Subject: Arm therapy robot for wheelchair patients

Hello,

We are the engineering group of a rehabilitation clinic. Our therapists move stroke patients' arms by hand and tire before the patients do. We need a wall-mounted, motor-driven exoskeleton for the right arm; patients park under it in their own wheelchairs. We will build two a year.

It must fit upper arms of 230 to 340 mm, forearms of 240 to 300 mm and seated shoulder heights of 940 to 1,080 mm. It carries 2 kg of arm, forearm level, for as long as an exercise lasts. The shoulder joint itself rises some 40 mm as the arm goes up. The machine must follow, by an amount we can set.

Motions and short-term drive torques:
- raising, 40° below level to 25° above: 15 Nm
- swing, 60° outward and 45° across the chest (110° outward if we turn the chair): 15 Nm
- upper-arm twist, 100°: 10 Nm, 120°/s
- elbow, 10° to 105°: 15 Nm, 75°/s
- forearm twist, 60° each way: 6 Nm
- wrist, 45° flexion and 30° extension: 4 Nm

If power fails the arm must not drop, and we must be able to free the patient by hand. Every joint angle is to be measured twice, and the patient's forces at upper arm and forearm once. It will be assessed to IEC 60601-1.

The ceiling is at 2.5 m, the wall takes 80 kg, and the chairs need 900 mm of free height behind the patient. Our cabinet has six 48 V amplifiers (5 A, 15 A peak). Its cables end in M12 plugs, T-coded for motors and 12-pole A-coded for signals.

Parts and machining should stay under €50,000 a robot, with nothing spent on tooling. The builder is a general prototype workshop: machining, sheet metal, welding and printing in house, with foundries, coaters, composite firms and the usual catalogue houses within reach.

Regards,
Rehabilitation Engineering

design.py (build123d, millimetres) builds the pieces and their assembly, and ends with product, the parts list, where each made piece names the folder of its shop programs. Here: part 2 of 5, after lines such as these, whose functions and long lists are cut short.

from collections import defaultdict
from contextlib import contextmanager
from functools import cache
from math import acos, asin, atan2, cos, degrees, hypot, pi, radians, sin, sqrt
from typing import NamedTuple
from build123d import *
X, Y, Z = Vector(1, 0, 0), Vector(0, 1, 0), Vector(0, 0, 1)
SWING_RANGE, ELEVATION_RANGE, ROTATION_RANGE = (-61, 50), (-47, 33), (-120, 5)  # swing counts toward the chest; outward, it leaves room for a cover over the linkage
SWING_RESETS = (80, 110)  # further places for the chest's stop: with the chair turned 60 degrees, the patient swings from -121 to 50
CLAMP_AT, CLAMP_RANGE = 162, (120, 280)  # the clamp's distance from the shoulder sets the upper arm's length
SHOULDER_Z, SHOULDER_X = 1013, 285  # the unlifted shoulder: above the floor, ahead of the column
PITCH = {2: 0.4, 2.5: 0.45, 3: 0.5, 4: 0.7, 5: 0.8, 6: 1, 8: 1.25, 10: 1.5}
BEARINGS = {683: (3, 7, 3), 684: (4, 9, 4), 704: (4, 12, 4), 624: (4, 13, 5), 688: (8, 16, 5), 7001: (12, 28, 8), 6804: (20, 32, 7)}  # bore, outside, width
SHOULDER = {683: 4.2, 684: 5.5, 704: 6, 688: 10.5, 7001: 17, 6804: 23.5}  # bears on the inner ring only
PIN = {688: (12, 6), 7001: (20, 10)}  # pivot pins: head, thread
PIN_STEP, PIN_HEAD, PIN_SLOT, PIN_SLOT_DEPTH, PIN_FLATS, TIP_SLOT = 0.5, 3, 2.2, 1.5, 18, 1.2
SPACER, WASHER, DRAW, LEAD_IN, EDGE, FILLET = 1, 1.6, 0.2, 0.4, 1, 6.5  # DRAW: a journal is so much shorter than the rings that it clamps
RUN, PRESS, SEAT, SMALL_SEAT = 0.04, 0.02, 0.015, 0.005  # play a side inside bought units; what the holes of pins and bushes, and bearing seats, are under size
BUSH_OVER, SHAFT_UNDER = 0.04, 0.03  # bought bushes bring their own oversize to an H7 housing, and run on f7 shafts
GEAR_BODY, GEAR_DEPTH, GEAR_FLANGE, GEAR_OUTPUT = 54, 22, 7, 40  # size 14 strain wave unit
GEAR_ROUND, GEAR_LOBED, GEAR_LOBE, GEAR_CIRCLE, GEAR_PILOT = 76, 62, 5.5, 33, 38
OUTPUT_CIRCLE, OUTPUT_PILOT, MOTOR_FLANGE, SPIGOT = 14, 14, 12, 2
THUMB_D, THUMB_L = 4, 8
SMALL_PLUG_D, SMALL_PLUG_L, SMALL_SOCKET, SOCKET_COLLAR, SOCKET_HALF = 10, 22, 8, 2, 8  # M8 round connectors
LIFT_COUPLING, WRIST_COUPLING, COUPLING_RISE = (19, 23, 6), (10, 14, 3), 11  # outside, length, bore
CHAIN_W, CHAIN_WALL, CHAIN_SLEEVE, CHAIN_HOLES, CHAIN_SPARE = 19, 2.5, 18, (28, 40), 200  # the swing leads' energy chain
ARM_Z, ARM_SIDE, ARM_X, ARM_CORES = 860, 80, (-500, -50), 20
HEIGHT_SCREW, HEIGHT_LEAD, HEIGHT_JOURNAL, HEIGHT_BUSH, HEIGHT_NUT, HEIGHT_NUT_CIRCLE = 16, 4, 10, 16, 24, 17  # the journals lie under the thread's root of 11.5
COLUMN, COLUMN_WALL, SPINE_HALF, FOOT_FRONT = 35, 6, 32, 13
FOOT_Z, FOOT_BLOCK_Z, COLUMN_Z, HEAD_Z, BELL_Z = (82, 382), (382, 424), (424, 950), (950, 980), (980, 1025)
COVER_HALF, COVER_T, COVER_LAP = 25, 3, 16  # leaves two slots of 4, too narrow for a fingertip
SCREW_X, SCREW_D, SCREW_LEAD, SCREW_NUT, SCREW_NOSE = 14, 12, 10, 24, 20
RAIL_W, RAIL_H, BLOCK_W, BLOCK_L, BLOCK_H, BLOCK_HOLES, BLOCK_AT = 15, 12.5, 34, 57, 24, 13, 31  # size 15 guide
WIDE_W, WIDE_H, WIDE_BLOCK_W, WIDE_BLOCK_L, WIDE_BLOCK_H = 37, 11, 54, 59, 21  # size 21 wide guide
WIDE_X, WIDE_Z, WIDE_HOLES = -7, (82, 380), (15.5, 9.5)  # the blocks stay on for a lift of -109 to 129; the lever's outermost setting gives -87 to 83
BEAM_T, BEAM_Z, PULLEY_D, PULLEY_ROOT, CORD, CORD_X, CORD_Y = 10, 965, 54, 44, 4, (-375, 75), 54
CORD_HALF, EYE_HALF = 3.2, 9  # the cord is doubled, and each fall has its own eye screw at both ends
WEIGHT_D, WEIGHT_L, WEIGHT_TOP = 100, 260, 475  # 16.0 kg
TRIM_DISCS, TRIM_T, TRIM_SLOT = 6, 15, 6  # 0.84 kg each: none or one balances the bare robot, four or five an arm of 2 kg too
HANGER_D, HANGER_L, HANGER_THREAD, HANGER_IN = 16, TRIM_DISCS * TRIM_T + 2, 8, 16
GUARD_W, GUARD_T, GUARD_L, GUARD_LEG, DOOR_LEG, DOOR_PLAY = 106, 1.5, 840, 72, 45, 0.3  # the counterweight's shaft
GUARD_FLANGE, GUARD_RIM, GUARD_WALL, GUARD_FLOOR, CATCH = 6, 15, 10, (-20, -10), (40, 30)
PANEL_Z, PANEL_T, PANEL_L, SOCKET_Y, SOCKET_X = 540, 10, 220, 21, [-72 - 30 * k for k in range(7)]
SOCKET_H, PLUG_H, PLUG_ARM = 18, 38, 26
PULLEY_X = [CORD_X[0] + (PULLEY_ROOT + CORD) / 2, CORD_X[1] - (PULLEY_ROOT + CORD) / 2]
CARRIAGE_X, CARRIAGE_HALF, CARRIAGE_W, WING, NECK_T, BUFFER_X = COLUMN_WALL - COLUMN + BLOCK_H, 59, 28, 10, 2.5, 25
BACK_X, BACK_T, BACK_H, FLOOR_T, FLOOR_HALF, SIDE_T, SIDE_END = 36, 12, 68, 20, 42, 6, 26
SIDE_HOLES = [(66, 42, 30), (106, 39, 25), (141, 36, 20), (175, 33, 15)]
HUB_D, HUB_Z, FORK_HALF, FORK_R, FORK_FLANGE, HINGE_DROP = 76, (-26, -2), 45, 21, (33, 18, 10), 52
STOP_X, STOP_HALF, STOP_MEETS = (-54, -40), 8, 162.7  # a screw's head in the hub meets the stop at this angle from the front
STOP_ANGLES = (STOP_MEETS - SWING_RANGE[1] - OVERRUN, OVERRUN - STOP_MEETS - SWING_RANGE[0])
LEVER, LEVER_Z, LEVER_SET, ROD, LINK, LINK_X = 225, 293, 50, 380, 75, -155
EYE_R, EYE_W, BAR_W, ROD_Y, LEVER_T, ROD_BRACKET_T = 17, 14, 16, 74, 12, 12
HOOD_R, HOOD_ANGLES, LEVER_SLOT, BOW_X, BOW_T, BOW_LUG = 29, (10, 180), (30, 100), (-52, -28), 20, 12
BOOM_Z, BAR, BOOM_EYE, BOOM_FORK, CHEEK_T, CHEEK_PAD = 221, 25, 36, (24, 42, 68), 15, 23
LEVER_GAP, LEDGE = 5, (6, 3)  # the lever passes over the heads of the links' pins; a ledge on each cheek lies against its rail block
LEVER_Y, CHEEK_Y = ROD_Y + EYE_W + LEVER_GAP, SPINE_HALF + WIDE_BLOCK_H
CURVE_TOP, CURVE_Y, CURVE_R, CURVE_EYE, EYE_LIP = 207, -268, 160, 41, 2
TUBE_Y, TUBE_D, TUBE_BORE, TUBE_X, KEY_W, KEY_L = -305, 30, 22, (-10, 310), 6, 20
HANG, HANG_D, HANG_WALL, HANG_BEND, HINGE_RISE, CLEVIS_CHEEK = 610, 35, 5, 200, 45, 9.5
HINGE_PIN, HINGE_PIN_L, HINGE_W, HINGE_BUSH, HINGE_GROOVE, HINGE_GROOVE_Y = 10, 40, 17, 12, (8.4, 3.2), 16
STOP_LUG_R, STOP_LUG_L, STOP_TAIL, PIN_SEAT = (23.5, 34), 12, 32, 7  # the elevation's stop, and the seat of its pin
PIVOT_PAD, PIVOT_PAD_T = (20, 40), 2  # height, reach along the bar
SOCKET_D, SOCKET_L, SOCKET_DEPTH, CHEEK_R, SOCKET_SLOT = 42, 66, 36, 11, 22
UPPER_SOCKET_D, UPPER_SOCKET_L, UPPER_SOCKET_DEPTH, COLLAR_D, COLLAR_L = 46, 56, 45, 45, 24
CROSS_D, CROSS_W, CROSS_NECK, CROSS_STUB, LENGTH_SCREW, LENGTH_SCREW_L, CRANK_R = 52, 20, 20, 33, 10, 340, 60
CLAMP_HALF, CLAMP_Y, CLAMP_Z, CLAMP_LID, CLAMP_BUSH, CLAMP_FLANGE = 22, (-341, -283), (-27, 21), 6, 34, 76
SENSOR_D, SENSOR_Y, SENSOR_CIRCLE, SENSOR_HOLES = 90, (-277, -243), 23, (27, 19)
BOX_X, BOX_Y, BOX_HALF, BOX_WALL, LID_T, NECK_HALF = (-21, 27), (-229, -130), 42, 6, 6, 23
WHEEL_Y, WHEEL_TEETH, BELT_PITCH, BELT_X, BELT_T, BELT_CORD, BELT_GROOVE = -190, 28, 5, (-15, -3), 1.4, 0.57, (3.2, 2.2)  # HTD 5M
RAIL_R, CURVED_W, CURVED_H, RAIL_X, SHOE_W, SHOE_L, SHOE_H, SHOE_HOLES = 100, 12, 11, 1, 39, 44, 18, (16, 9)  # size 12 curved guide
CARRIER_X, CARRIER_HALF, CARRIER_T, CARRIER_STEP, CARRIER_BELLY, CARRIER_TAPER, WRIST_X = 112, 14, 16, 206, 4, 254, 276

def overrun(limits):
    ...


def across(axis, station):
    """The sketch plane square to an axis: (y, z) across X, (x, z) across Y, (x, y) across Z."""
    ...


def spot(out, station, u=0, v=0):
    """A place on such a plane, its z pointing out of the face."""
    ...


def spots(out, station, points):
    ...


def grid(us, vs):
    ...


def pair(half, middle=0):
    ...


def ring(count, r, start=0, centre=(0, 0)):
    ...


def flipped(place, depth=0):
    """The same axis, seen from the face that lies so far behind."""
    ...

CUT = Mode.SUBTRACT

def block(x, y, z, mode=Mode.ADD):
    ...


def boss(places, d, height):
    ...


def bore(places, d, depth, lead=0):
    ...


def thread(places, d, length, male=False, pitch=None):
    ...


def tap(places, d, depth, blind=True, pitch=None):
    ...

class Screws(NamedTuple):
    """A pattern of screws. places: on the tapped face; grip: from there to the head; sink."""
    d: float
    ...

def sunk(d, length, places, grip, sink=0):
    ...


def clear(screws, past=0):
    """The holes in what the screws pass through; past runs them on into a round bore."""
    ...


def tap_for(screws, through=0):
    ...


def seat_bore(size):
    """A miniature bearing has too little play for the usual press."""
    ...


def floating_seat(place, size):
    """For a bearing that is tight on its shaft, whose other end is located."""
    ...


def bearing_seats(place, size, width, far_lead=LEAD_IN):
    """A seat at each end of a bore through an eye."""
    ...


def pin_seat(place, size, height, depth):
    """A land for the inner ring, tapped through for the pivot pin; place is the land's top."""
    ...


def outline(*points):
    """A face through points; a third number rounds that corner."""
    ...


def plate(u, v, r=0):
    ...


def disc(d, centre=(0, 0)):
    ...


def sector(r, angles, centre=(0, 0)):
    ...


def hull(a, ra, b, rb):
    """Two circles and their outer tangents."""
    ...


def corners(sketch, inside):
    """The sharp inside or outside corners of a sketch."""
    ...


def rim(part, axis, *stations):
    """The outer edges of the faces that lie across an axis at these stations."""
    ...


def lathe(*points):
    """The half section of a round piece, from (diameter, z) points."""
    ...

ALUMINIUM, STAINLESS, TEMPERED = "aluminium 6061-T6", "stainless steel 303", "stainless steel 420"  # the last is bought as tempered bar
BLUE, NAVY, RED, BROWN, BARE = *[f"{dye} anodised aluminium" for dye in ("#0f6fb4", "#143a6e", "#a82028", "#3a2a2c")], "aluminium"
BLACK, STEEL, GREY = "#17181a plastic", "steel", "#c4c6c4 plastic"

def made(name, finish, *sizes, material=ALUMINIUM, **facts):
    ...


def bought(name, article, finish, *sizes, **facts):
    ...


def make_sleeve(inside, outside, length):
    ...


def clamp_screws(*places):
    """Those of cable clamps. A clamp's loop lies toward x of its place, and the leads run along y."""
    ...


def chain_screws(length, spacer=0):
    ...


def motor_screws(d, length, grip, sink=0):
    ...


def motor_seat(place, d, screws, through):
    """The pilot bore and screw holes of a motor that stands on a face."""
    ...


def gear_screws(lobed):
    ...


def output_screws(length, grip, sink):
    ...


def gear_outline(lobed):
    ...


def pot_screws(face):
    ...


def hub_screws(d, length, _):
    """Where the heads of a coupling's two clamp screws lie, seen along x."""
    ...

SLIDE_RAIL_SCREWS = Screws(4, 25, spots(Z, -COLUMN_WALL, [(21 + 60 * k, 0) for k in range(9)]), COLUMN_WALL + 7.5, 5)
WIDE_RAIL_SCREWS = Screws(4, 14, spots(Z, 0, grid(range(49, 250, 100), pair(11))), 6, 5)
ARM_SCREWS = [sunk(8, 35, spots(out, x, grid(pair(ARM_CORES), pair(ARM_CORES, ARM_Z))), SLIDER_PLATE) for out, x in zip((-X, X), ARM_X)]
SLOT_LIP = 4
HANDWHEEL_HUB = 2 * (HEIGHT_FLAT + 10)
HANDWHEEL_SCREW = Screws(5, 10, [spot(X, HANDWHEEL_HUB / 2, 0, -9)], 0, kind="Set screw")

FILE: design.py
@bought("Handwheel", "disc handwheel 125 mm, bore 10", BLACK, grams=230, material="bakelite")
def make_handwheel():
    with BuildPart() as part:
        revolve(lathe((HEIGHT_JOURNAL, 0), (HANDWHEEL_HUB, 0), (HANDWHEEL_HUB, -18), (105, -22), (105, -18, 2), (125, -18, 6), (125, -34, 6), (105, -34, 2), (101, -27), (HEIGHT_JOURNAL, -24)), Axis.Z)
        tap_for(HANDWHEEL_SCREW, through=10)
    return part.part


# ---- Column

SPINE_T = -COLUMN - ARM_X[1]
SLIDE_RAIL_AT = Location(Plane((COLUMN_WALL - COLUMN, 0, COLUMN_Z[0] + 2), x_dir=Z, z_dir=X))
BOOM_RAIL_AT = [Location(Plane((WIDE_X, s * SPINE_HALF, WIDE_Z[0]), x_dir=Z, z_dir=Y * s)) for s in (-1, 1)]
FOOT_SCREWS = Screws(6, 50, spots(X, -COLUMN, grid(pair(20), range(110, 351, 80))), 38, FOOT_FRONT + COLUMN - 38)
END_SCREWS = [Screws(6, 25, spots(-X, -COLUMN, grid(pair(20), [sum(z) / 2])), SPINE_T) for z in (FOOT_BLOCK_Z, HEAD_Z)]
COVER_X, COVER_Z = COLUMN - COVER_T, (COLUMN_Z[0] - COVER_LAP, COLUMN_Z[1] + COVER_LAP)
COVER_SCREWS = [sunk(4, 8, [spot(X, COVER_X, 0, z + s * COVER_LAP / 2)], COVER_T) for z, s in zip(COLUMN_Z, (-1, 1))]
BELL_SCREWS = Screws(4, 25, spots(Z, BELL_Z[0], grid(pair(11, SCREW_X), pair(26))), 18, BELL_Z[1] - BELL_Z[0] - 18)
BEAM_SCREWS = Screws(6, 20, spots(Y, COLUMN, grid((-26, 14), pair(8, BEAM_Z))), BEAM_T)
BUFFERS = grid([BUFFER_X], pair(CARRIAGE_W - WING / 2))  # the carriage's wings meet them 1 mm past the ends of the stroke
PIVOT_ARM_SCREWS = Screws(5, 25, spots(-X, ARM_X[1], grid(pair(25), pair(9, LEVER_Z))), 14)
PANEL_SCREWS = sunk(5, 25, spots(X, ARM_X[1], grid(pair(10), [PANEL_Z])), SPINE_T)
KEEPERS_AT = spots(-Y, COLUMN, [(x + s * (PULLEY_D / 2 + 2.5), BEAM_Z) for x, s in zip(PULLEY_X, (-1, 1))])  # pins that keep the cord in its grooves: 0.5 off the flanges, 1.5 off the cord
ANGLED_OUTLET = spot(X, PLUG_ARM, 0, PLUG_H - 6)
LIFT_MOTOR_AT, LIFT_MOTOR_SCREWS = spot(Z, BELL_Z[1], SCREW_X), motor_screws(40, 10, 5)
PULLEY_AT = spots(Y, CORD_Y + EYE_W / 2, [(x, BEAM_Z) for x in PULLEY_X])
SPINE_X, CHAIN_Y, ABOUT = ARM_X[1] + SPINE_T / 2, -FLOOR_HALF - SIDE_T - CHAIN_W / 2, Rot(0, 0, 180)
SPINE_CLAMPS_AT = [spot(-X, ARM_X[1], 0, 100), spot(-Y, -SPINE_HALF, SPINE_X, 620) * ABOUT, spot(-X, ARM_X[1], -10, 935) * ABOUT]
CHAIN_FIXED_AT, CHAIN_FIXED_SCREWS = Pos(SPINE_X, CHAIN_Y, 727), chain_screws(25, FLOOR_HALF + SIDE_T - SPINE_HALF)  # level with the moving end at half stroke
GUARD_AT, GUARD_HALF, ARM_UNDER = Pos(CORD_X[0], CORD_Y, 0), GUARD_W / 2, ARM_Z - ARM_SIDE / 2
GUARD_TOP = ARM_UNDER - GUARD_FLANGE - 0.5
GUARD_ROWS = (sum(GUARD_FLOOR) / 2, ARM_UNDER - GUARD_FLANGE - GUARD_RIM + GUARD_WALL / 2)  # floor, head
GUARD_SCREWS = [Screws(5, 10, [spot(X * s, s * GUARD_HALF, y, z) for s in (-1, 1) for y in (-34, -3)], GUARD_T) for z in GUARD_ROWS]
DOOR_SCREWS = [Screws(THUMB_D, THUMB_L, [spot(Y, GUARD_HALF, 0, z)], GUARD_T) for z in GUARD_ROWS]
GUARD_HEAD_SCREWS = Screws(8, 16, [place * Rot(0, 0, 90) for place in spots(-Z, ARM_UNDER + SLOT_LIP, grid((28, -28), pair(ARM_CORES, -CORD_Y)))], GUARD_FLANGE + SLOT_LIP)
HANGERS_AT = spots(Z, 0, grid([0], pair(EYE_HALF)))


@made("Spine", BARE)
def make_spine():
    """Ties foot, column and frame arm together"""
    with BuildPart() as part:
        block((ARM_X[1], -COLUMN), pair(SPINE_HALF), (FOOT_Z[0], HEAD_Z[1]))
        for screws in (FOOT_SCREWS, SLIDE_RAIL_SCREWS.at(SLIDE_RAIL_AT), PIVOT_ARM_SCREWS):
            tap_for(screws, through=SPINE_T)
        for screws in (clamp_screws(*SPINE_CLAMPS_AT), CHAIN_FIXED_SCREWS.at(CHAIN_FIXED_AT)):
            tap_for(screws)
        for screws in (*END_SCREWS, ARM_SCREWS[1], PANEL_SCREWS):
            clear(screws)
    return part.part


@made("Column foot", BARE)
def make_column_foot():
    with BuildPart() as part:
        block((-COLUMN, FOOT_FRONT), pair(SPINE_HALF), FOOT_Z)
        with BuildSketch(across(X, -COLUMN)):  # lightened from behind
            add(plate(pair(13), (FOOT_Z[0] + 12, FOOT_Z[1] - 12), 10))
        extrude(amount=36, mode=CUT)
        clear(FOOT_SCREWS)
        tap_for(WIDE_RAIL_SCREWS.at(*BOOM_RAIL_AT))
    return part.part


@made("Column", BARE)
def make_column():
    with BuildPart() as part:
        with BuildSketch(across(Z, COLUMN_Z[0])):
            Rectangle(2 * COLUMN, 2 * COLUMN)
            add(plate((COLUMN_WALL - COLUMN, COLUMN), pair(COLUMN - COLUMN_WALL)), mode=CUT)
        extrude(amount=COLUMN_Z[1] - COLUMN_Z[0])
        clear(SLIDE_RAIL_SCREWS.at(SLIDE_RAIL_AT)._replace(sink=0))
    return part.part


def cover_outline(play=0):
    return across(X, COLUMN) * plate(pair(COVER_HALF + play), (COVER_Z[0] - play, COVER_Z[1] + play), 4)


@made("Foot block", BARE)
def make_foot_block():
    _, outside, width = BEARINGS[688]
    with BuildPart() as part:
        block(pair(COLUMN), pair(COLUMN), FOOT_BLOCK_Z)
        floating_seat(spot(Z, FOOT_BLOCK_Z[1], SCREW_X), 688)
        bore(spot(Z, FOOT_BLOCK_Z[1], SCREW_X), outside - 2.5, width + 3)
        extrude(cover_outline(0.3), COVER_T, dir=-X, mode=CUT)
        tap_for(END_SCREWS[0])
        tap_for(COVER_SCREWS[0])
    return part.part


@made("Head block", BARE)
def make_head_block():
    with BuildPart() as part:
        block(pair(COLUMN), pair(COLUMN), HEAD_Z)
        bearing_seats(spot(Z, HEAD_Z[1], SCREW_X), 688, HEAD_Z[1] - HEAD_Z[0])
        extrude(cover_outline(0.3), COVER_T, dir=-X, mode=CUT)
        tap(spots(-Z, HEAD_Z[0], BUFFERS), 4, 11.5)
        for screws in (END_SCREWS[1], COVER_SCREWS[1], BELL_SCREWS, BEAM_SCREWS):
            tap_for(screws)
    return part.part


@made("Motor bell", BARE)
def make_motor_bell():
    height = BELL_Z[1] - BELL_Z[0]
    with BuildPart() as part:
        with BuildSketch(across(Z, BELL_Z[0])):
            add(plate(pair(COLUMN - SCREW_X, SCREW_X), pair(SPINE_HALF + 1), 6))
        extrude(amount=height)
        bore(spot(-Z, BELL_Z[0], SCREW_X), 30, height - LIFT_MOTOR_SCREWS.grip)
        bore(spots(X, COLUMN, [(y, BELL_Z[0] + COUPLING_RISE + z) for y, z in hub_screws(*LIFT_COUPLING)]), 6, 12)  # for the key of the coupling's screws
        motor_seat(LIFT_MOTOR_AT, 40, LIFT_MOTOR_SCREWS, LIFT_MOTOR_SCREWS.grip)
        clear(BELL_SCREWS)
    return part.part


@made("Column cover", BARE, material="aluminium 5052-H32")
def make_column_cover():
    """Lies flush in the end blocks, and hides screw and rail."""
    with BuildPart() as part:
        extrude(cover_outline(), COVER_T, dir=-X)
        for screws in COVER_SCREWS:
            clear(screws)
    return part.part


@made("Pulley beam", BARE)
def make_pulley_beam():
    with BuildPart() as part:
        with BuildSketch(across(Y, COLUMN)):
            add(hull((PULLEY_X[0] - PULLEY_D / 2, BEAM_Z), 10, (PULLEY_X[1] + 16, BEAM_Z), 20))
        extrude(amount=BEAM_T, dir=Y)
        land = CORD_Y - EYE_W / 2 - COLUMN
        for place in PULLEY_AT:
            pin_seat(place * Pos(0, 0, -EYE_W), 688, land - BEAM_T, land)
        bore(KEEPERS_AT, 4 - PRESS, BEAM_T)
        clear(BEAM_SCREWS)
    return part.part


@made("Cord pulley", BARE)
def make_cord_pulley():
    with BuildPart() as part:
        boss(spot(-Z, 0), PULLEY_D, EYE_W)
        with BuildSketch(Plane.XZ):
            for middle in pair(CORD_HALF, -EYE_W / 2):
                add(plate((PULLEY_ROOT / 2, PULLEY_D), pair(CORD / 2 + 0.2, middle)))
        revolve(axis=Axis.Z, mode=CUT)
        bearing_seats(Pos(), 688, EYE_W)
    return part.part


@made("Counterweight", "black paint", material="mild steel S235")
def make_counterweight():
    with BuildPart() as part:
        boss(spot(-Z, 0), WEIGHT_D, WEIGHT_L)
        tap(HANGERS_AT, HANGER_THREAD, HANGER_IN + 2)
    return part.part


@made("Hanger", STEEL, material=STAINLESS)
def make_hanger():
    """One to each fall of the cord. The pair stands in the trim discs' keyholes; the cross hole takes a tommy bar"""
    pitch = PITCH[HANGER_THREAD]
    relief, root = 2 * pitch, HANGER_THREAD - 1.6 * pitch
    with BuildPart() as part:
        revolve(lathe((0, -HANGER_IN), (root, -HANGER_IN), (HANGER_THREAD, 1 - HANGER_IN), (HANGER_THREAD, -relief), (root, -relief), (root, 0), (HANGER_D, 0),
                      (HANGER_D, HANGER_L - EDGE), (HANGER_D - 2 * EDGE, HANGER_L), (0, HANGER_L)), Axis.Z)
        tap(spot(Z, HANGER_L), 5, 12)
        bore(spot(X, HANGER_D / 2, 0, HANGER_L - 25), 5, HANGER_D)
        thread(spot(Z, -relief), HANGER_THREAD, HANGER_IN - relief, male=True)
    return part.part


@made("Trim disc", "black paint", material="mild steel S235")
def make_trim_disc():
    """Its slot passes the cord, and its keyhole then drops over the hangers: it lies on the counterweight, and comes off only upward"""
    r = HANGER_D / 2 + 0.5
    with BuildPart() as part:
        with BuildSketch():
            Circle(WEIGHT_D / 2)
            add(hull((0, -EYE_HALF), r, (0, EYE_HALF), r), mode=CUT)
            add(plate(pair(TRIM_SLOT / 2), (-WEIGHT_D, 0)), mode=CUT)
        extrude(amount=TRIM_T)
    return part.part


GUARDS = {"Weight guard": (-1, GUARD_HALF, GUARD_LEG, GUARD_SCREWS), "Guard door": (1, GUARD_HALF + GUARD_T + DOOR_PLAY, DOOR_LEG, DOOR_SCREWS)}


@made("Weight guard", BARE, *GUARDS["Weight guard"], material="aluminium 5052-H32")
@made("Guard door", BARE, *GUARDS["Guard door"], material="aluminium 5052-H32")
def make_guard(side, half, leg, screws):
    """Two channels guide the counterweight and shut it in over its whole way; the door comes off for trimming"""
    def section(out):
        base, tip, r = side * (GUARD_HALF + out), side * (GUARD_HALF - leg), GUARD_T + out
        return outline((-half - out, tip), (-half - out, base, r), (half + out, base, r), (half + out, tip))

    with BuildPart() as part:
        with BuildSketch(across(Z, GUARD_TOP)):
            add(section(GUARD_T))
            add(section(0), mode=CUT)
        extrude(amount=-GUARD_L)
        for row in screws:
            clear(row)
    return part.part


@made("Guard head", BARE)
def make_guard_head():
    """Hangs the guard in the frame arm's slots; the cord passes through it"""
    under = ARM_UNDER - GUARD_FLANGE
    with BuildPart() as part:
        with BuildSketch(across(Z, under)):
            add(plate(pair(GUARD_HALF), (-CORD_Y - ARM_SIDE / 2, GUARD_HALF), 3))
            add(hull((0, -EYE_HALF), 5.5, (0, EYE_HALF), 5.5), mode=CUT)
        extrude(amount=GUARD_FLANGE)
        with BuildSketch(across(Z, under)):
            RectangleRounded(GUARD_W, GUARD_W, 3)
            RectangleRounded(GUARD_W - 2 * GUARD_WALL, GUARD_W - 2 * GUARD_WALL, FILLET, mode=CUT)
        extrude(amount=-GUARD_RIM)
        clear(GUARD_HEAD_SCREWS)
        for screws in (GUARD_SCREWS[1], DOOR_SCREWS[1]):
            tap_for(screws, through=GUARD_WALL)
    return part.part


@made("Guard floor", BARE)
def make_guard_floor():
    """Its buffer stands 20 under the counterweight's lowest place, and catches it if the cord is untied or parts"""
    with BuildPart() as part:
        with BuildSketch(across(Z, GUARD_FLOOR[0])):
            RectangleRounded(GUARD_W, GUARD_W, 3)
        extrude(amount=GUARD_FLOOR[1] - GUARD_FLOOR[0])
        tap(spot(Z, GUARD_FLOOR[1]), 8, GUARD_FLOOR[1] - GUARD_FLOOR[0], blind=False)
        for screws in (GUARD_SCREWS[0], DOOR_SCREWS[0]):
            tap_for(screws)
    return part.part


@made("Socket panel", BARE)
def make_socket_panel():
    back = ARM_X[1] - PANEL_L
    with BuildPart() as part:
        with BuildSketch(across(Z, PANEL_Z)):
            add(outline((back, -SPINE_HALF, 8), (ARM_X[1], -SPINE_HALF), (ARM_X[1], SPINE_HALF), (back, SPINE_HALF, 8)))
        extrude(amount=PANEL_T / 2, both=True)
        tap(spots(Z, PANEL_Z + PANEL_T / 2, grid(SOCKET_X, pair(SOCKET_Y))), 12, PANEL_T, blind=False, pitch=1)
        tap_for(PANEL_SCREWS)
    return part.part


@bought("Round socket", "A-coded M12 panel socket, 12 poles 1.5 A", "chrome", grams=14, material="brass")
@bought("Power socket", "T-coded M12 panel socket, 4 poles 12 A", "blackened steel", grams=14, material="brass")
def make_round_socket():
    with BuildPart() as part:
        with BuildSketch():
            RegularPolygon(7.5, 6, major_radius=False)
        extrude(amount=3)
        revolve(lathe((0, -8), (12, -8), (12, 3), (14, 3), (14, 6), (17, 6), (17, SOCKET_H), (0, SOCKET_H)), Axis.Z)
        thread(Pos(), 12, 8, male=True, pitch=1)
        tap(spot(Z, SOCKET_H), 12, 10, blind=False, pitch=1)
    return part.part


@bought("Straight plug", "keyed M12 cable plug, 12 poles", BLACK, False, grams=10, material="PA6")
@bought("Angled plug", "keyed M12 angled cable plug, 12 poles", BLACK, True, grams=12, material="PA6")
def make_plug(angled):
    with BuildPart() as part:
        revolve(lathe((0, SOCKET_H - 8), (12, SOCKET_H - 8), (12, SOCKET_H), (15, SOCKET_H), (15, 30), (14 if angled else 10, PLUG_H), (0, PLUG_H)), Axis.Z)
        if angled:
            boss(ANGLED_OUTLET * Pos(0, 0, -PLUG_ARM), 9, PLUG_ARM)
        thread(spot(Z, SOCKET_H), 12, 8, male=True, pitch=1)
    return part.part


@bought("Motor plug", "keyed M8 cable plug, 4 poles 4 A, two to a lead", BLACK, grams=5, material="PA6")
@bought("Signal plug", "keyed M8 cable plug, 8 poles", BLACK, grams=5, material="PA6")
def make_small_plug():
    with BuildPart() as part:
        revolve(lathe((0, -5), (SMALL_SOCKET, -5), (SMALL_SOCKET, 0), (SMALL_PLUG_D, 0), (SMALL_PLUG_D, 8), (9, 8), (9, 16), (7.5, SMALL_PLUG_L), (0, SMALL_PLUG_L)), Axis.Z)
        thread(Pos(), SMALL_SOCKET, 5, male=True, pitch=1)
    return part.part


# ---- Slide and swing drive

CARRIAGE_MID = BACK_H / 2
CARRIAGE_SCREWS = Screws(4, 12, spots(X, CARRIAGE_X, grid(pair(BLOCK_HOLES), [z for at in pair(BLOCK_AT, CARRIAGE_MID) for z in pair(BLOCK_HOLES, at)])), 6.5)
BACK_HALF = CARRIAGE_W - NECK_T
SLIDE_CATCH_D, SLIDE_CATCH_AT = 5, spot(X, BACK_X + 0.2, 0, CARRIAGE_MID)  # drawn free; tightened, it pinches the column's cover against the carriage
SIDE_SCREWS = [sunk(4, 14, spots(Y * s, s * FLOOR_HALF, [(x, FLOOR_T / 2) for x in (130, 180, 230)]), SIDE_T) for s in (-1, 1)]
SIDE_BACK_SCREWS = [sunk(5, 35, spots(Y * s, s * BACK_HALF, grid([BACK_X + 7], (28, 58))), FLOOR_HALF + SIDE_T - BACK_HALF) for s in (-1, 1)]
ROD_BRACKET_SCREWS = [Screws(6, 25, spots(Y * s, s * FLOOR_HALF, grid(pair(2 * EYE_HALF, CORD_X[1]), [FLOOR_T / 2])), SIDE_T + ROD_BRACKET_T - 4, 4) for s in (-1, 1)]
CORD_EYES_AT = spots(Z, FLOOR_T / 2 + 11, grid(pair(EYE_HALF, CORD_X[1]), [CORD_Y]))
CHAIN_MOVING_AT, CHAIN_MOVING_SCREWS, FLOOR_CLAMP_AT = Pos(87.5, CHAIN_Y, 82), chain_screws(8), spot(Z, FLOOR_T, 165, -31) * Rot(0, 0, 90)
SWING_GEAR_AT = spot(Z, FLOOR_T, SHOULDER_X) * ABOUT
STOP_SCREWS = Screws(4, 25, spots(-Z, 0, grid([SHOULDER_X + sum(STOP_X) / 2], pair(4))), 18)
HUB_SCREWS = output_screws(20, 14, HUB_Z[1] - HUB_Z[0] - 14)
FORK_SCREWS = Screws(5, 20, spots(-Z, HUB_Z[0], grid(pair(27), pair(10))), FORK_FLANGE[2])
HUB_STOPS = Screws(5, 10, [Rot(0, 0, a) * spot(X, HUB_D / 2, 0, -11) for a in STOP_ANGLES], 0)
SPARE_STOPS = HUB_STOPS._replace(places=[Rot(0, 0, SWING_RANGE[1] - end) * HUB_STOPS.places[0] for end in SWING_RESETS])


@made("Carriage", BARE)
def make_carriage():
    """It runs behind the cover. Only two thin necks pass the slots; their feet carry the cantilever"""
    inner, front = CARRIAGE_W - WING, COVER_X - 1
    with BuildPart() as part:
        block((CARRIAGE_X, front), pair(CARRIAGE_W), pair(CARRIAGE_HALF, CARRIAGE_MID))
        for s in (-1, 1):
            block((front, BACK_X), (s * BACK_HALF, s * CARRIAGE_W), (0, BACK_H))
            block((BACK_X, BACK_X + BACK_T), (s * BACK_HALF, s * FLOOR_HALF), (0, BACK_H))
        with BuildSketch(across(X, BACK_X)):
            for s in (-1, 1):
                near, far = CARRIAGE_MID + s * 8, CARRIAGE_MID + s * CARRIAGE_HALF
                add(outline((-inner, near, FILLET), (inner, near, FILLET), (inner, far), (-inner, far)))
        extrude(amount=CARRIAGE_X + CARRIAGE_SCREWS.grip - BACK_X, mode=CUT)
        tap(spot(Z, CARRIAGE_MID + 8, SCREW_X), SCREW_NOSE, 16, blind=False, pitch=1)
        clear(CARRIAGE_SCREWS)
        for screws in SIDE_BACK_SCREWS:
            clear(screws)
    return part.part


@made("Cantilever back", BARE)
def make_cantilever_back():
    """Stands between the carriage's feet; the sides' screws clamp these against it."""
    with BuildPart() as part:
        block((BACK_X, BACK_X + BACK_T), pair(BACK_HALF), (0, BACK_H))
        tap(spot(X, BACK_X + BACK_T, 0, CARRIAGE_MID), SLIDE_CATCH_D, BACK_T, blind=False)
        for screws in SIDE_BACK_SCREWS:
            tap_for(screws)
    return part.part


@made("Cantilever floor", BARE)
def make_cantilever_floor():
    start = BACK_X + BACK_T
    with BuildPart() as part:
        with BuildSketch():
            add(plate((start, SHOULDER_X), pair(FLOOR_HALF)))
            add(disc(2 * FLOOR_HALF, (SHOULDER_X, 0)))
        extrude(amount=FLOOR_T)
        with BuildSketch():  # lightened from below
            add(plate((start + 70, SHOULDER_X - 66), pair(FLOOR_HALF - 16), 10))
        extrude(amount=FLOOR_T - 5, mode=CUT)
        bore(spot(Z, FLOOR_T, start + 42), 30, FLOOR_T)  # cable way
        bore(SWING_GEAR_AT, GEAR_BODY, FLOOR_T, LEAD_IN)
        for screws in (gear_screws(False).at(SWING_GEAR_AT), *SIDE_SCREWS, *ROD_BRACKET_SCREWS, STOP_SCREWS, clamp_screws(FLOOR_CLAMP_AT)):
            tap_for(screws)
    return part.part


@made("Right cantilever side", BARE, -1)
@made("Left cantilever side", BARE, 1)
def make_cantilever_side(side):
    with BuildPart() as part:
        with BuildSketch(across(Y, side * FLOOR_HALF)):
            add(outline((BACK_X, 0), (SHOULDER_X, 0), (SHOULDER_X, SIDE_END, 4), (BACK_X, BACK_H, 2)))
            for x, z, d in SIDE_HOLES:
                add(disc(d, (x, z)), mode=CUT)
        extrude(amount=SIDE_T, dir=Y * side)
        for screws in (SIDE_SCREWS, SIDE_BACK_SCREWS, ROD_BRACKET_SCREWS):
            clear(screws[side > 0])
        if side < 0:
            tap_for(CHAIN_MOVING_SCREWS.at(CHAIN_MOVING_AT), through=SIDE_T)
    return part.part


@made("Swing stop", BARE)
def make_swing_stop():
    with BuildPart() as part:
        block([SHOULDER_X + x for x in STOP_X], pair(STOP_HALF), (-STOP_SCREWS.grip, 0))
        clear(STOP_SCREWS)
    return part.part


def flange_screws(motor):
    return motor_screws(motor, 10, 5, MOTOR_FLANGE + SPIGOT - 5)


@made("Swing motor flange", BARE, 35, False)
@made("Rotation motor flange", RED, 40, True)
@made("Elbow motor flange", RED, 35, True)
def make_motor_flange(motor, lobed):
    top = GEAR_FLANGE + MOTOR_FLANGE
    with BuildPart() as part:
        extrude(across(Z, GEAR_FLANGE) * gear_outline(lobed), MOTOR_FLANGE)
        boss(spot(-Z, GEAR_FLANGE), GEAR_PILOT - RUN, SPIGOT)
        motor_seat(spot(Z, top), motor, flange_screws(motor), MOTOR_FLANGE + SPIGOT)
        clear(gear_screws(lobed))
    return part.part


@made("Swing hub", BARE)
def make_swing_hub():
    with BuildPart() as part:
        boss(spot(Z, HUB_Z[0]), HUB_D, HUB_Z[1] - HUB_Z[0])
        boss(spot(Z, HUB_Z[1]), OUTPUT_PILOT - RUN, SPIGOT)
        clear(HUB_SCREWS.at(Pos(0, 0, FLOOR_T)))
        tap_for(FORK_SCREWS, through=HUB_Z[1] - HUB_Z[0])
        tap_for(HUB_STOPS)
        tap_for(SPARE_STOPS)
    return part.part


@made("Swing fork", BARE)
def make_swing_fork():
    wide, long, thick = FORK_FLANGE
    with BuildPart() as part:
        with BuildSketch(Plane.XZ):
            add(plate(pair(FORK_R), (-HINGE_DROP, HUB_Z[0])))
            add(disc(2 * FORK_R, (0, -HINGE_DROP)))
        extrude(amount=FORK_HALF, both=True)
        block(pair(wide), pair(long), (HUB_Z[0] - thick, HUB_Z[0]))
        bearing_seats(spot(Y, FORK_HALF, 0, -HINGE_DROP), 6804, 2 * FORK_HALF)
        clear(FORK_SCREWS)
    return part.part


# ---- Coupling linkage and boom

PINS = {"Pivot pin": (688, EYE_W - DRAW, 8.2), "Slot stud": (688, EYE_W + SPACER - DRAW, 27, True), "Boom pin": (7001, 2 * BAR - 1.5, 12), "Elevation pin": (7001, BAR + PIN_SEAT, 14)}
SLEEVES = {(688, EYE_W): "Eye sleeve", (688, CARRIER_T): "Wrist sleeve", (688, BAR): "Lever sleeve", (688, HEAD_Z[1] - HEAD_Z[0]): "Lift sleeve",
           (6804, 2 * FORK_HALF): "Fork sleeve", (7001, BAR - EYE_LIP): "Pivot sleeve"}

@made("Pivot pin", STEEL, *PINS["Pivot pin"], material=STAINLESS)
@made("Slot stud", STEEL, *PINS["Slot stud"], material=STAINLESS)
@made("Boom pin", STEEL, *PINS["Boom pin"], material=TEMPERED)
@made("Elevation pin", STEEL, *PINS["Elevation pin"], material=TEMPERED)
def make_pivot_pin(size, journal, length, slotted_tip=False):
    """Its slot takes a screwdriver and, at the shoulder and the elbow, the blade of a potentiometer. The shoulder's pins have a hexagon to draw them tight;
    a stud is held by the slot in its tip while its nut is turned."""
    d, (head, screw), top = BEARINGS[size][0], PIN[size], PIN_STEP + PIN_HEAD
    relief, root, end = 2 * PITCH[screw], screw - 1.5 * PITCH[screw], -journal - length
    with BuildPart() as part:
        revolve(lathe((0, end), (root, end), (screw, end + (screw - root) / 2), (screw, -journal - relief), (root, -journal - relief), (root, -journal),
                      (d - 2 * LEAD_IN, -journal), (d, LEAD_IN - journal), (d, 0), (SHOULDER[size], 0), (SHOULDER[size], PIN_STEP), (head, PIN_STEP),
                      (head, top - LEAD_IN), (head - 2 * LEAD_IN, top), (0, top)), Axis.Z)
        block(pair(head), pair(PIN_SLOT / 2), (top - PIN_SLOT_DEPTH, top), CUT)
        if head > PIN_FLATS:
            with BuildSketch(across(Z, PIN_STEP)):
                Circle(head)
                RegularPolygon(PIN_FLATS / 2, 6, major_radius=False, rotation=30, mode=CUT)
            extrude(amount=PIN_HEAD, mode=CUT)
        if slotted_tip:
            block(pair(head), pair(TIP_SLOT / 2), (end, end + PIN_SLOT_DEPTH), CUT)
        thread(spot(Z, -journal - relief), screw, length - relief, male=True)
    return part.part


@made("Lever pin", STEEL, BAR, material=STAINLESS)
def make_clevis_pin(eye):
    """Passes one cheek of a fork and the eye's bearings, and screws into the other cheek."""
    return make_pivot_pin(688, eye + 2 * SPACER + CLEVIS_CHEEK, 10)


@made("Spacer ring", STEEL, material=STAINLESS)
def make_spacer_ring():
    return make_sleeve(BEARINGS[688][0] + 0.1, SHOULDER[688], SPACER)


@made("Link spacer", BARE)
def make_link_spacer():
    return make_sleeve(PIN[688][1] + 0.2, BAR_W, LEVER_GAP - SPACER)


def make_inner_sleeve(size, span):
    """Stands between the inner rings of a pair, so that they are held apart without load on the balls"""
    inside, _, width = BEARINGS[size]
    return make_sleeve(inside + (0.5 if inside > 13 else 0.2), SHOULDER[size], span - 2 * width)


for bearing_pair, sleeve_name in SLEEVES.items():
    made(sleeve_name, BARE, *bearing_pair)(make_inner_sleeve)


@made("Boom nut", "chrome", material=STAINLESS)
def make_boom_nut():
    d, height = 22, 9
    with BuildPart() as part:
        boss(Pos(), d, height)
        chamfer(part.edges().group_by(Axis.Z)[-1], EDGE)
        tap(spot(Z, height), PIN[7001][1], height, blind=False)
        bore(spots(Z, height, ring(2, 7.8)), 2.2, 4)  # for a pin spanner
    return part.part


@made("Rod bracket", NAVY)
def make_rod_bracket():
    inner, mid = FLOOR_HALF + SIDE_T, FLOOR_T / 2
    with BuildPart() as part:
        with BuildSketch(across(Y, inner)) as sketch:
            add(disc(2 * EYE_R, (0, mid)))
            add(hull((0, mid), 11, (CORD_X[1] + 2 * EYE_HALF, mid), 11))
            fillet(corners(sketch, inside=True), FILLET)
        extrude(amount=ROD_BRACKET_T, dir=Y)
        boss(spot(Y, inner, 0, mid), 2 * EYE_R, ROD_Y - SPACER - inner)
        pin_seat(spot(Y, ROD_Y, 0, mid), 688, SPACER, ROD_Y - inner)
        clear(ROD_BRACKET_SCREWS[1])
        tap(CORD_EYES_AT, 5, 22, blind=False)  # the cord's eye screws, on either side
    return part.part


def two_eyes(length):
    with BuildSketch() as sketch:
        add(plate((0, length), pair(BAR_W / 2)))
        with Locations((0, 0), (length, 0)):
            Circle(EYE_R)
        fillet(corners(sketch, inside=True), 10)
    return sketch.face()


@made("Right rod", NAVY, -1)
@made("Left rod", NAVY, 1)
def make_coupling_rod(side):
    """Runs along x from its lower eye; the hood over the lever's eye stops the two short of a straight line."""
    hood = [-a for a in HOOD_ANGLES[::-1]]
    with BuildPart() as part:
        with BuildSketch(across(Y, side * ROD_Y)) as sketch:
            add(two_eyes(ROD))
            add(sector((EYE_R / 2, HOOD_R), (hood[0], 0)))
            fillet(corners(sketch, inside=True), 3.5)
        extrude(amount=EYE_W, dir=Y * side)
        with BuildSketch(across(Y, side * (ROD_Y + EYE_W))):
            add(sector((EYE_R + 1, HOOD_R), (hood[0] + 20, hood[1] - 20)))
        extrude(amount=LEVER_GAP + LEVER_T, dir=Y * side)
        for x in (0, ROD):
            bearing_seats(spot(Y * side, side * (ROD_Y + EYE_W), x), 688, EYE_W)
    return part.part


@made("Short link", NAVY)
def make_short_link():
    with BuildPart() as part:
        extrude(across(Y, 0) * two_eyes(LINK), EYE_W / 2, both=True)
        chamfer(rim(part, Y, *pair(EYE_W / 2)), EDGE)
        for x in (0, LINK):
            bearing_seats(spot(Y, EYE_W / 2, x), 688, EYE_W)
    return part.part


BOW_SCREWS = Screws(5, 16, spots(Y, LEVER_Y, grid(pair(6, sum(BOW_X) / 2), [0])), LEVER_T - 5, 5)
OTHER_SIDE = Rot(180, 0, 0)


@made("Lever side", NAVY)
def make_lever_side():
    """The short link's stud is clamped in its slot, which sets the ratio of lift to travel."""
    with BuildPart() as part:
        with BuildSketch(across(Y, LEVER_Y)) as sketch:
            add(outline((BOW_X[0], -BOW_T / 2, 3), (LEVER_SLOT[1] + 10, -BOW_T / 2), (LEVER_SLOT[1] + 20, -BAR_W / 2), (LEVER, -BAR_W / 2),
                        (LEVER, BAR_W / 2), (LEVER_SLOT[1] + 20, BAR_W / 2), (LEVER_SLOT[1] + 10, BOW_T / 2), (BOW_X[0], BOW_T / 2, 3)))
            add(disc(2 * EYE_R, (LEVER, 0)))
            fillet(corners(sketch, inside=True), 3.5)
            add(hull((LEVER_SLOT[0], 0), 3.15, (LEVER_SLOT[1], 0), 3.15), mode=CUT)
        extrude(amount=LEVER_T, dir=Y)
        boss(spot(-Y, LEVER_Y, LEVER), 2 * EYE_R, LEVER_GAP - SPACER)
        pin_seat(spot(-Y, LEVER_Y - LEVER_GAP, LEVER), 688, SPACER, LEVER_T + LEVER_GAP)
        clear(BOW_SCREWS)
    return part.part


def clevis_holes(eye, outside):
    """The holes for a clevis pin that comes from -y."""
    inner = eye / 2 + SPACER
    bore(spot(-Y, -outside), PIN[688][0] + 0.5, outside - inner - CLEVIS_CHEEK - PIN_STEP + 0.3)
    bore(spot(-Y, -outside), SHOULDER[688] + 0.5, outside - inner - CLEVIS_CHEEK + 0.3)
    bore(spot(-Y, -outside), BEARINGS[688][0], outside - inner)
    tap(spot(-Y, inner), PIN[688][1], outside - inner, blind=False)


@made("Lever bow", NAVY)
def make_lever_bow():
    inner = BAR / 2 + SPACER
    with BuildPart() as part:
        with BuildSketch() as sketch:
            add(plate(BOW_X, pair(LEVER_Y)))
            for s in (-1, 1):
                add(plate((BOW_X[0], BOW_T / 2 + 2), (s * inner, s * (inner + BOW_LUG))))
            fillet(corners(sketch, inside=True), FILLET)
        extrude(amount=BOW_T / 2, both=True)
        clevis_holes(BAR, inner + BOW_LUG)
        tap_for(BOW_SCREWS.at(Pos(), OTHER_SIDE))
    return part.part


PIVOT_CLAMP_AT = spot(Y, BAR / 2, -104, LEVER_Z)


@made("Pivot arm", NAVY)
def make_pivot_arm():
    foot = ARM_X[1] - PIVOT_ARM_SCREWS.grip
    with BuildPart() as part:
        with BuildSketch(Plane.XZ):
            add(hull((-LEVER, LEVER_Z), 16, (foot, LEVER_Z), 16))
            add(plate((foot, 0), pair(20, LEVER_Z)), mode=CUT)
        extrude(amount=BAR / 2, both=True)
        block((foot, ARM_X[1]), pair(SPINE_HALF), pair(16, LEVER_Z))
        bearing_seats(spot(Y, BAR / 2, -LEVER, LEVER_Z), 688, BAR)
        clear(PIVOT_ARM_SCREWS)
        tap_for(clamp_screws(PIVOT_CLAMP_AT))
    return part.part


CHEEK_SCREWS = Screws(5, 14, spots(Y, CHEEK_Y, grid(pair(WIDE_HOLES[0], WIDE_X), pair(WIDE_HOLES[1]))), CHEEK_T - 6, 6)
FORK_LEG_SCREWS = Screws(5, 20, spots(Y, CHEEK_Y, grid(pair(7, BOOM_FORK[0] + 14), [0])), CHEEK_T - 6, 6)
FORK_DOWELS = spots(Y, CHEEK_Y + CHEEK_T, [(BOOM_FORK[0] + 14 + s * 10, -s * 7.5) for s in (-1, 1)])  # reamed through cheek and boom together, they keep the boom's pivot under the swing drive


@made("Boom cheek", NAVY)
def make_boom_cheek():
    with BuildPart() as part:
        with BuildSketch(across(Y, CHEEK_Y)) as sketch:
            add(plate((LINK_X, BOOM_FORK[2] - 14), pair(BAR / 2)))
            add(plate(pair(WIDE_BLOCK_W / 2, WIDE_X), pair(CHEEK_PAD), 3))
            add(disc(2 * EYE_R, (LINK_X, 0)))
            fillet(corners(sketch, inside=True), 3.5)
        extrude(amount=CHEEK_T, dir=Y)
        boss(spot(Y, CHEEK_Y, LINK_X), 2 * EYE_R, ROD_Y - SPACER - CHEEK_Y)
        pin_seat(spot(Y, ROD_Y, LINK_X), 688, SPACER, ROD_Y - CHEEK_Y)
        block(pair(LEDGE[0] / 2, WIDE_X - (WIDE_BLOCK_W + LEDGE[0]) / 2), (CHEEK_Y - LEDGE[1], CHEEK_Y), pair(BAR / 2))
        bore(FORK_DOWELS, 4, CHEEK_T)
        clear(CHEEK_SCREWS)
        clear(FORK_LEG_SCREWS)
    return part.part


@made("Boom", NAVY)
def make_boom():
    back, throat, front = BOOM_FORK
    half = [(SHOULDER_X, BAR / 2), (front, BAR / 2, 16), (front, CHEEK_Y, 14), (back, CHEEK_Y), (back, CHEEK_Y - 17), (throat, CHEEK_Y - 17, 12)]
    land = BOOM_Z - BAR / 2 - CURVE_TOP
    with BuildPart() as part:
        with BuildSketch() as sketch:
            add(outline(*half, *[(x, -y, *r) for x, y, *r in half[::-1]]))
            add(disc(BOOM_EYE, (SHOULDER_X, 0)))
            fillet(corners(sketch, inside=True), 10)
        extrude(amount=BAR / 2, both=True)
        chamfer(rim(part, Z, *pair(BAR / 2)), EDGE)
        boss(spot(-Z, -BAR / 2, SHOULDER_X), SHOULDER[7001], land)
        bore(spot(-Z, -BAR / 2 - land, SHOULDER_X), BEARINGS[7001][0] + 0.02, BAR + land, LEAD_IN)
        bore([side * place for side in (Pos(), OTHER_SIDE) for place in FORK_DOWELS], 4 - PRESS, CHEEK_T + 10.5)
        tap_for(FORK_LEG_SCREWS.at(Pos(), OTHER_SIDE))
    return part.part


# ---- Curved arm and hanging tube

SWING_PIVOT, ELEVATION_PIVOT = spot(-Z, CURVE_TOP - BAR) * Rot(0, 0, 180), spot(Y, CURVE_Y + BAR)
UPPER_SOCKET_Y = -FORK_HALF - 2
TUBE_START, TUBE_END = UPPER_SOCKET_Y - UPPER_SOCKET_L + UPPER_SOCKET_DEPTH, SOCKET_L - SOCKET_DEPTH - HANG
UPPER_SOCKET_SCREWS = sunk(5, 10, [spot(X * s, s * HANG_D / 2, 0, UPPER_SOCKET_L - 18) for s in (-1, 1)], (UPPER_SOCKET_D - HANG_D) / 2 - 0.8, 0.8)
LOWER_SOCKET_SCREWS = sunk(5, 8, [spot(Y * s, s * HANG_D / 2, 0, SOCKET_L - 18) for s in (-1, 1)], (SOCKET_D - HANG_D) / 2 - 0.4, 0.4)
UPPER_SOCKET_AT, LOWER_SOCKET_AT = spot(-Y, UPPER_SOCKET_Y), Pos(0, TUBE_Y, -HANG)
COLLAR_SCREW = Screws(6, 25, [spot(-Z, 2 * UPPER_SOCKET_Y + 2.3)], 14, COLLAR_L - 13.7)
HINGE_SCREW = Screws(3, 6, [spot(-Z, -CHEEK_R, 0, HINGE_GROOVE_Y)], HINGE_GROOVE[0] / 2 + 6 - CHEEK_R, kind="Set screw")


@made("Curved arm", NAVY)
def make_curved_arm():
    centre = (CURVE_Y + CURVE_R, CURVE_TOP - CURVE_R)

    def eye(tail):
        with BuildSketch() as sketch:
            Circle(CURVE_EYE / 2)
            add(plate(pair(BAR / 2), (-CURVE_EYE, 0)))
            if tail:  # the cross piece's lug meets it when the arm is raised, and the bar when it is lowered
                add(outline((-BAR / 2, 0), (BAR / 2, 0), (-BAR / 8, STOP_TAIL), (-BAR / 2, STOP_TAIL)))
            fillet(corners(sketch, inside=True), FILLET)
        return sketch.face()

    with BuildPart() as part:
        with BuildSketch(Plane.YZ):
            add(sector((CURVE_R - BAR, CURVE_R), (90, 180), centre))
            add(plate((centre[0], 0), (CURVE_TOP - BAR, CURVE_TOP)))
            add(plate((CURVE_Y, CURVE_Y + BAR), (0, centre[1])))
        extrude(amount=BAR / 2, both=True)
        for place in (SWING_PIVOT, ELEVATION_PIVOT):
            extrude(place * eye(place is ELEVATION_PIVOT), BAR, dir=Z if place is SWING_PIVOT else -Y)
            bore(place, BEARINGS[7001][1] - 3, BAR)
            bore(place, seat_bore(7001), BAR - EYE_LIP, LEAD_IN)  # a pair, back to back; the potentiometer shuts it in
            tap_for(pot_screws(place))
    return part.part


@bought("Boom pad", "self-adhesive loop tape 20 x 2, 140 long", "#4a4642 fabric", BOOM_EYE, 10, grams=2, material="fabric", flexible=True)
@bought("Eye pad", "self-adhesive loop tape 20 x 2, 150 long", "#4a4642 fabric", CURVE_EYE, FILLET, grams=2, material="fabric", flexible=True)
def make_pivot_pad(eye, blend):
    """Lies round an eye of the boom's pivot, beside the patient's head."""
    def grown(by):
        with BuildSketch() as sketch:
            Circle(eye / 2 + by)
            add(plate((-PIVOT_PAD[1], 0), pair(BAR / 2 + by)))
            fillet(corners(sketch, inside=True), blend - by)
        return sketch.face()

    with BuildPart() as part:
        with BuildSketch():
            add(grown(PIVOT_PAD_T))
            add(grown(0), mode=CUT)
        extrude(amount=PIVOT_PAD[0] / 2, both=True)
    return part.part


@made("Pivot washer", STEEL, material=STAINLESS)
def make_pivot_washer():
    return make_sleeve(BEARINGS[7001][0] + 0.1, SHOULDER[7001], EYE_LIP)


@made("Bearing spacer", BARE)
def make_bearing_spacer():
    """As long as the pivot sleeve, so that the pair keeps its preload."""
    _, outside, width = BEARINGS[7001]
    return make_sleeve(outside - 3, outside - 0.1, BAR - EYE_LIP - 2 * width)


@made("Upper socket", BARE)
def make_upper_socket():
    """Its stub is the shaft of the upper hinge."""
    journal, land, end = BEARINGS[6804][0], SHOULDER[6804], COLLAR_SCREW.places[0].position.Z
    with BuildPart() as part:
        revolve(lathe((0, end), (journal - 1, end), (journal, end + 0.5), (journal, -2), (land, -2), (land, 0), (UPPER_SOCKET_D - 2 * EDGE, 0), (UPPER_SOCKET_D, EDGE),
                      (UPPER_SOCKET_D, UPPER_SOCKET_L - EDGE), (UPPER_SOCKET_D - 2 * EDGE, UPPER_SOCKET_L), (0, UPPER_SOCKET_L)), Axis.Z)
        bore(spot(Z, UPPER_SOCKET_L), HANG_D + 0.1, UPPER_SOCKET_DEPTH, LEAD_IN)
        tap_for(COLLAR_SCREW)
        clear(UPPER_SOCKET_SCREWS, past=1)
    return part.part


@made("Hinge collar", BARE)
def make_hinge_collar():
    with BuildPart() as part:
        revolve(lathe((0, 0), (SHOULDER[6804], 0), (SHOULDER[6804], 2), (COLLAR_D, 2), (COLLAR_D, COLLAR_L - EDGE), (COLLAR_D - 2 * EDGE, COLLAR_L), (0, COLLAR_L)), Axis.Z)
        clear(COLLAR_SCREW._replace(places=[Pos(0, 0, -0.3)]))
    return part.part


@made("Hanging tube", BLUE, material="aluminium 6061-T6")
def make_hanging_tube():
    with BuildPart() as part:
        with BuildLine(Plane.YZ) as path:
            FilletPolyline((TUBE_START, 0), (TUBE_Y, 0), (TUBE_Y, TUBE_END), radius=HANG_BEND)
        with BuildSketch(across(Y, TUBE_START)):
            Circle(HANG_D / 2)
            Circle(HANG_D / 2 - HANG_WALL, mode=CUT)
        sweep(path=path.line)
        for screws in (UPPER_SOCKET_SCREWS.at(UPPER_SOCKET_AT), LOWER_SOCKET_SCREWS.at(LOWER_SOCKET_AT)):
            tap_for(screws, through=HANG_WALL + 1)
    return part.part


@made("Lower socket", BLUE)
def make_lower_socket():
    r, shoulder = SOCKET_D / 2, SOCKET_SLOT + 8
    with BuildPart() as part:
        revolve(lathe((0, -CHEEK_R), (SOCKET_D, -CHEEK_R), (SOCKET_D, SOCKET_L - EDGE), (SOCKET_D - 2 * EDGE, SOCKET_L), (0, SOCKET_L)), Axis.Z)
        with BuildSketch(Plane.XZ):
            add(hull((0, 0), CHEEK_R, (0, shoulder + 2 * r), 2 * r - 8))
            add(plate(pair(r + 1), (shoulder + r, SOCKET_L)))
        extrude(amount=r, both=True, mode=Mode.INTERSECT)
        with BuildSketch(Plane.YZ):
            add(plate(pair(HINGE_W / 2 + SPACER), (-2 * CHEEK_R, SOCKET_SLOT)))
        extrude(amount=r, both=True, mode=CUT)
        bore(spot(Z, SOCKET_L), HANG_D + 0.1, SOCKET_DEPTH, LEAD_IN)
        bore(spot(-Y, -r), HINGE_PIN, SOCKET_D)
        tap_for(HINGE_SCREW, through=CHEEK_R - HINGE_PIN / 2 + 1)
        clear(LOWER_SOCKET_SCREWS, past=1)
    return part.part


@made("Hinge pin", STEEL, material=TEMPERED)
def make_hinge_pin():
    """Lies at its full size in both cheeks. A set screw in its groove keeps it there; the thread in its end draws it out."""
    d, half, (root, width) = HINGE_PIN - SHAFT_UNDER, HINGE_PIN_L / 2, HINGE_GROOVE
    near, far = pair(width / 2, -HINGE_GROOVE_Y)[::-1]
    with BuildPart() as part:
        revolve(lathe((0, -half), (d - 2 * LEAD_IN, -half), (d, LEAD_IN - half), (d, far), (root, far), (root, near), (d, near),
                      (d, half - LEAD_IN), (d - 2 * LEAD_IN, half), (0, half)), Axis.Z)
        tap(spot(Z, half), 4, 6)
    return part.part


# ---- Upper arm tube and its length screw

ALONG_TUBE = spot(X, 0, TUBE_Y, 0)
CROSS_SCREW = sunk(4, 25, [spot(-Y, TUBE_Y - TUBE_D / 2)], CROSS_STUB - TUBE_D / 2)
CRANK_SCREW = Screws(4, 6, [spot(Y, 11, 0, 16)], 0, kind="Set screw")
KEY_Z, NUT_L, PLUG_SEAT = (7, CLAMP_Z[1]), 30, TUBE_BORE + 0.4


@made("Cross piece", BLUE)
def make_cross_piece():
    """A lug on its tail reaches over the curved arm's eye, and ends the elevation both ways"""
    land, face, inner = 3, spot(Y, CURVE_Y), BEARINGS[7001][0]
    with BuildSketch() as lug:
        add(sector(STOP_LUG_R, (90 - ELEVATION_RANGE[0], 270 - ELEVATION_RANGE[1])))
        for end in overrun(ELEVATION_RANGE):
            add(Rot(0, 0, -end) * plate(pair(BAR / 2), pair(CROSS_D)), mode=CUT)
    low, high = (corner.Y for corner in (lug.face().bounding_box().min, lug.face().bounding_box().max))
    with BuildPart() as part:
        with BuildSketch(across(X, -CROSS_W / 2)) as sketch:
            add(disc(CROSS_D, (TUBE_Y, 0)))
            add(plate((TUBE_Y, CURVE_Y - land), pair(CROSS_NECK / 2)))
            add(plate((TUBE_Y - CROSS_STUB, TUBE_Y), pair(7.5)))
            fillet(corners(sketch, inside=True), FILLET)
        extrude(amount=CROSS_W)
        with BuildSketch(across(Y, CURVE_Y - land)):
            add(plate((-CROSS_D, -CROSS_W / 2), (round(low - 1), round(high + 1))))
            Circle(STOP_LUG_R[1], mode=Mode.INTERSECT)
        extrude(amount=CURVE_Y - land - TUBE_Y - TUBE_D / 2 - 2, dir=-Y)
        extrude(across(Y, CURVE_Y - land) * lug.face(), land + STOP_LUG_L, dir=Y)
        boss(flipped(face), SHOULDER[7001], land)
        bore(face, inner + 0.02, PIN_SEAT + 0.5, LEAD_IN)  # the pin's journal takes the bending, not its thread
        tap(face * Pos(0, 0, -PIN_SEAT - 0.5), PIN[7001][1], CURVE_Y - PIN_SEAT - TUBE_Y - TUBE_D / 2 + 1.5, blind=False)
        bore(ALONG_TUBE * Pos(0, 0, CROSS_W / 2), TUBE_D + 0.04, CROSS_W, LEAD_IN)
        clear(CROSS_SCREW, past=1)
    return part.part


@made("Upper arm tube", BLUE)
def make_upper_arm_tube():
    wall = (TUBE_D - TUBE_BORE) / 2
    with BuildPart() as part:
        with BuildSketch(across(X, TUBE_X[0])):
            add(disc(TUBE_D, (TUBE_Y, 0)))
            add(disc(TUBE_BORE, (TUBE_Y, 0)), mode=CUT)
        extrude(amount=TUBE_X[1] - TUBE_X[0])
        with BuildSketch():
            add(hull((CLAMP_RANGE[0] - (KEY_L - KEY_W) / 2, TUBE_Y), KEY_W / 2, (CLAMP_RANGE[1] + (KEY_L - KEY_W) / 2, TUBE_Y), KEY_W / 2))
        extrude(amount=TUBE_D, mode=CUT)
        bore(flipped(ALONG_TUBE * Pos(0, 0, TUBE_X[0])), PLUG_SEAT, CROSS_W + 1)
        tap_for(CROSS_SCREW, through=wall + 1)
    return part.part


@made("Tube cap", BLUE)
def make_tube_cap():
    with BuildPart() as part:
        revolve(lathe((0, -10), (TUBE_BORE - 1, -10), (TUBE_BORE - 0.1, -9.5), (TUBE_BORE - 0.1, 0), (TUBE_D, 0), (TUBE_D, 2), (TUBE_D - 2 * EDGE, 3), (0, 3)), Axis.Z)
        bore(spot(-Z, -10), LENGTH_SCREW + 0.2, 9)  # steadies the screw's end
    return part.part


@made("Thrust plug", "bronze", material="phosphor bronze")
def make_thrust_plug():
    """Takes the length screw's thrust; the cross piece's screw pins it"""
    with BuildPart() as part:
        revolve(lathe((LENGTH_SCREW + 0.1, -2), (TUBE_D - 2, -2), (TUBE_D - 2, 0), (PLUG_SEAT - 0.05, 0), (PLUG_SEAT - 0.05, CROSS_W - 0.5),
                      (PLUG_SEAT - 1, CROSS_W), (LENGTH_SCREW + 0.1, CROSS_W)), Axis.Z)
        bore(spot(-X, -PLUG_SEAT / 2, 0, CROSS_W / 2), CROSS_SCREW.d + 0.1, 4)
    return part.part


@bought("Length screw", f"ROD M10x{LENGTH_SCREW_L}", STEEL)
def make_length_screw():
    with BuildPart() as part:
        boss(spot(-Z, 0), LENGTH_SCREW, LENGTH_SCREW_L)
    return part.part


@made("Length nut", "bronze", material="phosphor bronze")
def make_length_nut():
    """Rides inside the upper arm tube"""
    with BuildPart() as part:
        boss(spot(X, -NUT_L / 2), TUBE_BORE - 0.2, NUT_L)
        chamfer(part.edges().filter_by(GeomType.CIRCLE), LEAD_IN)
        with BuildSketch(across(Z, KEY_Z[0])):
            SlotOverall(KEY_L, KEY_W)
        extrude(amount=TUBE_BORE, mode=CUT)
        tap(spot(X, NUT_L / 2), LENGTH_SCREW, NUT_L, blind=False)
    return part.part


@made("Clamp key", STEEL, material=STAINLESS)
def make_clamp_key():
    """Ties the clamp to the nut through the tube's slot, and keeps it from turning"""
    with BuildPart() as part:
        with BuildSketch(across(Z, KEY_Z[0])):
            SlotOverall(KEY_L - 0.04, KEY_W - 0.04)
        extrude(amount=KEY_Z[1] - KEY_Z[0])
    return part.part


# The crank's dogs take the hub only while the hand pushes it in. Let go, a spring frees it and it hangs straight down, where it clears
# the curved arm at every elevation. Dogs and spring lie inside the unit
SAFETY_CRANK, CRANK_HUB = "self-disengaging safety crank 60 mm, M10 hub", (22, 20)


def crank_journal(play=0):
    return lathe((0, CRANK_HUB[1]), (14 + 2 * play, CRANK_HUB[1]), (14 + 2 * play, 28 - play), (18 + 2 * play, 28 - play), (18 + 2 * play, 32 + play), (0, 32 + play))


@bought("Crank hub", SAFETY_CRANK, "blackened steel", grams=60, material="steel")
def make_crank_hub():
    with BuildPart() as part:
        boss(Pos(), *CRANK_HUB)
        revolve(crank_journal(), Axis.Z)
        tap(spot(-Z, 0), LENGTH_SCREW, 22, blind=False)
        tap_for(CRANK_SCREW, through=7)
    return part.part


@bought("Crank", SAFETY_CRANK, BLACK, grams=30, material="PA6-GF30")
def make_crank():
    d, start = CRANK_HUB[0], CRANK_HUB[1] + 0.3
    with BuildPart() as part:
        boss(spot(Z, start), d, 35 - start)
        with BuildSketch(across(Z, 28)):
            add(hull((0, 0), d / 2, (0, -CRANK_R), 7))
        extrude(amount=7)
        boss(spot(Z, 35, 0, -CRANK_R), 13, 40)
        fillet(part.edges().group_by(Axis.Z)[-1], 4)
        revolve(crank_journal(RUN), Axis.Z, mode=CUT)
    return part.part


# ---- Clamp, force sensor and pulley box

CLAMP_TOP = CLAMP_Z[1] + CLAMP_LID
EYE_SCREWS = sunk(4, 14, spots(Z, CLAMP_Z[1], grid(pair(15), (CLAMP_Y[0] + 7, CLAMP_Y[1] - 6))), CLAMP_LID)
LOCK_SCREW = Screws(8, 12, [spot(-Y, CLAMP_Y[0])], CLAMP_Y[0] - TUBE_Y + CLAMP_BUSH / 2 + 12, kind="Set screw")
SENSOR_OUT_SCREWS = Screws(4, 12, spots(-Y, SENSOR_Y[0], grid(*map(pair, SENSOR_HOLES))), SENSOR_Y[0] - CLAMP_Y[1])
SENSOR_IN_SCREWS = Screws(5, 20, spots(-Y, SENSOR_Y[1], ring(4, SENSOR_CIRCLE)), 10, SENSOR_Y[1] - SENSOR_Y[0] - 10)
BOX_SCREWS = Screws(5, 14, spots(-Y, BOX_Y[0], grid((-10, 14), pair(24))), 7, BOX_Y[0] - SENSOR_Y[1] - 7)
LID_SCREWS = Screws(3, 12, spots(-X, BOX_X[0], grid((BOX_Y[0] + 6, WHEEL_Y + 12, BOX_Y[1] - 7), pair(BOX_HALF - BOX_WALL / 2))), LID_T)
SHOE_SCREWS = sunk(4, 12, spots(X, RAIL_X + SHOE_H, grid(pair(SHOE_HOLES[0], -RAIL_R), pair(SHOE_HOLES[1]))), BOX_X[1] - RAIL_X - SHOE_H)
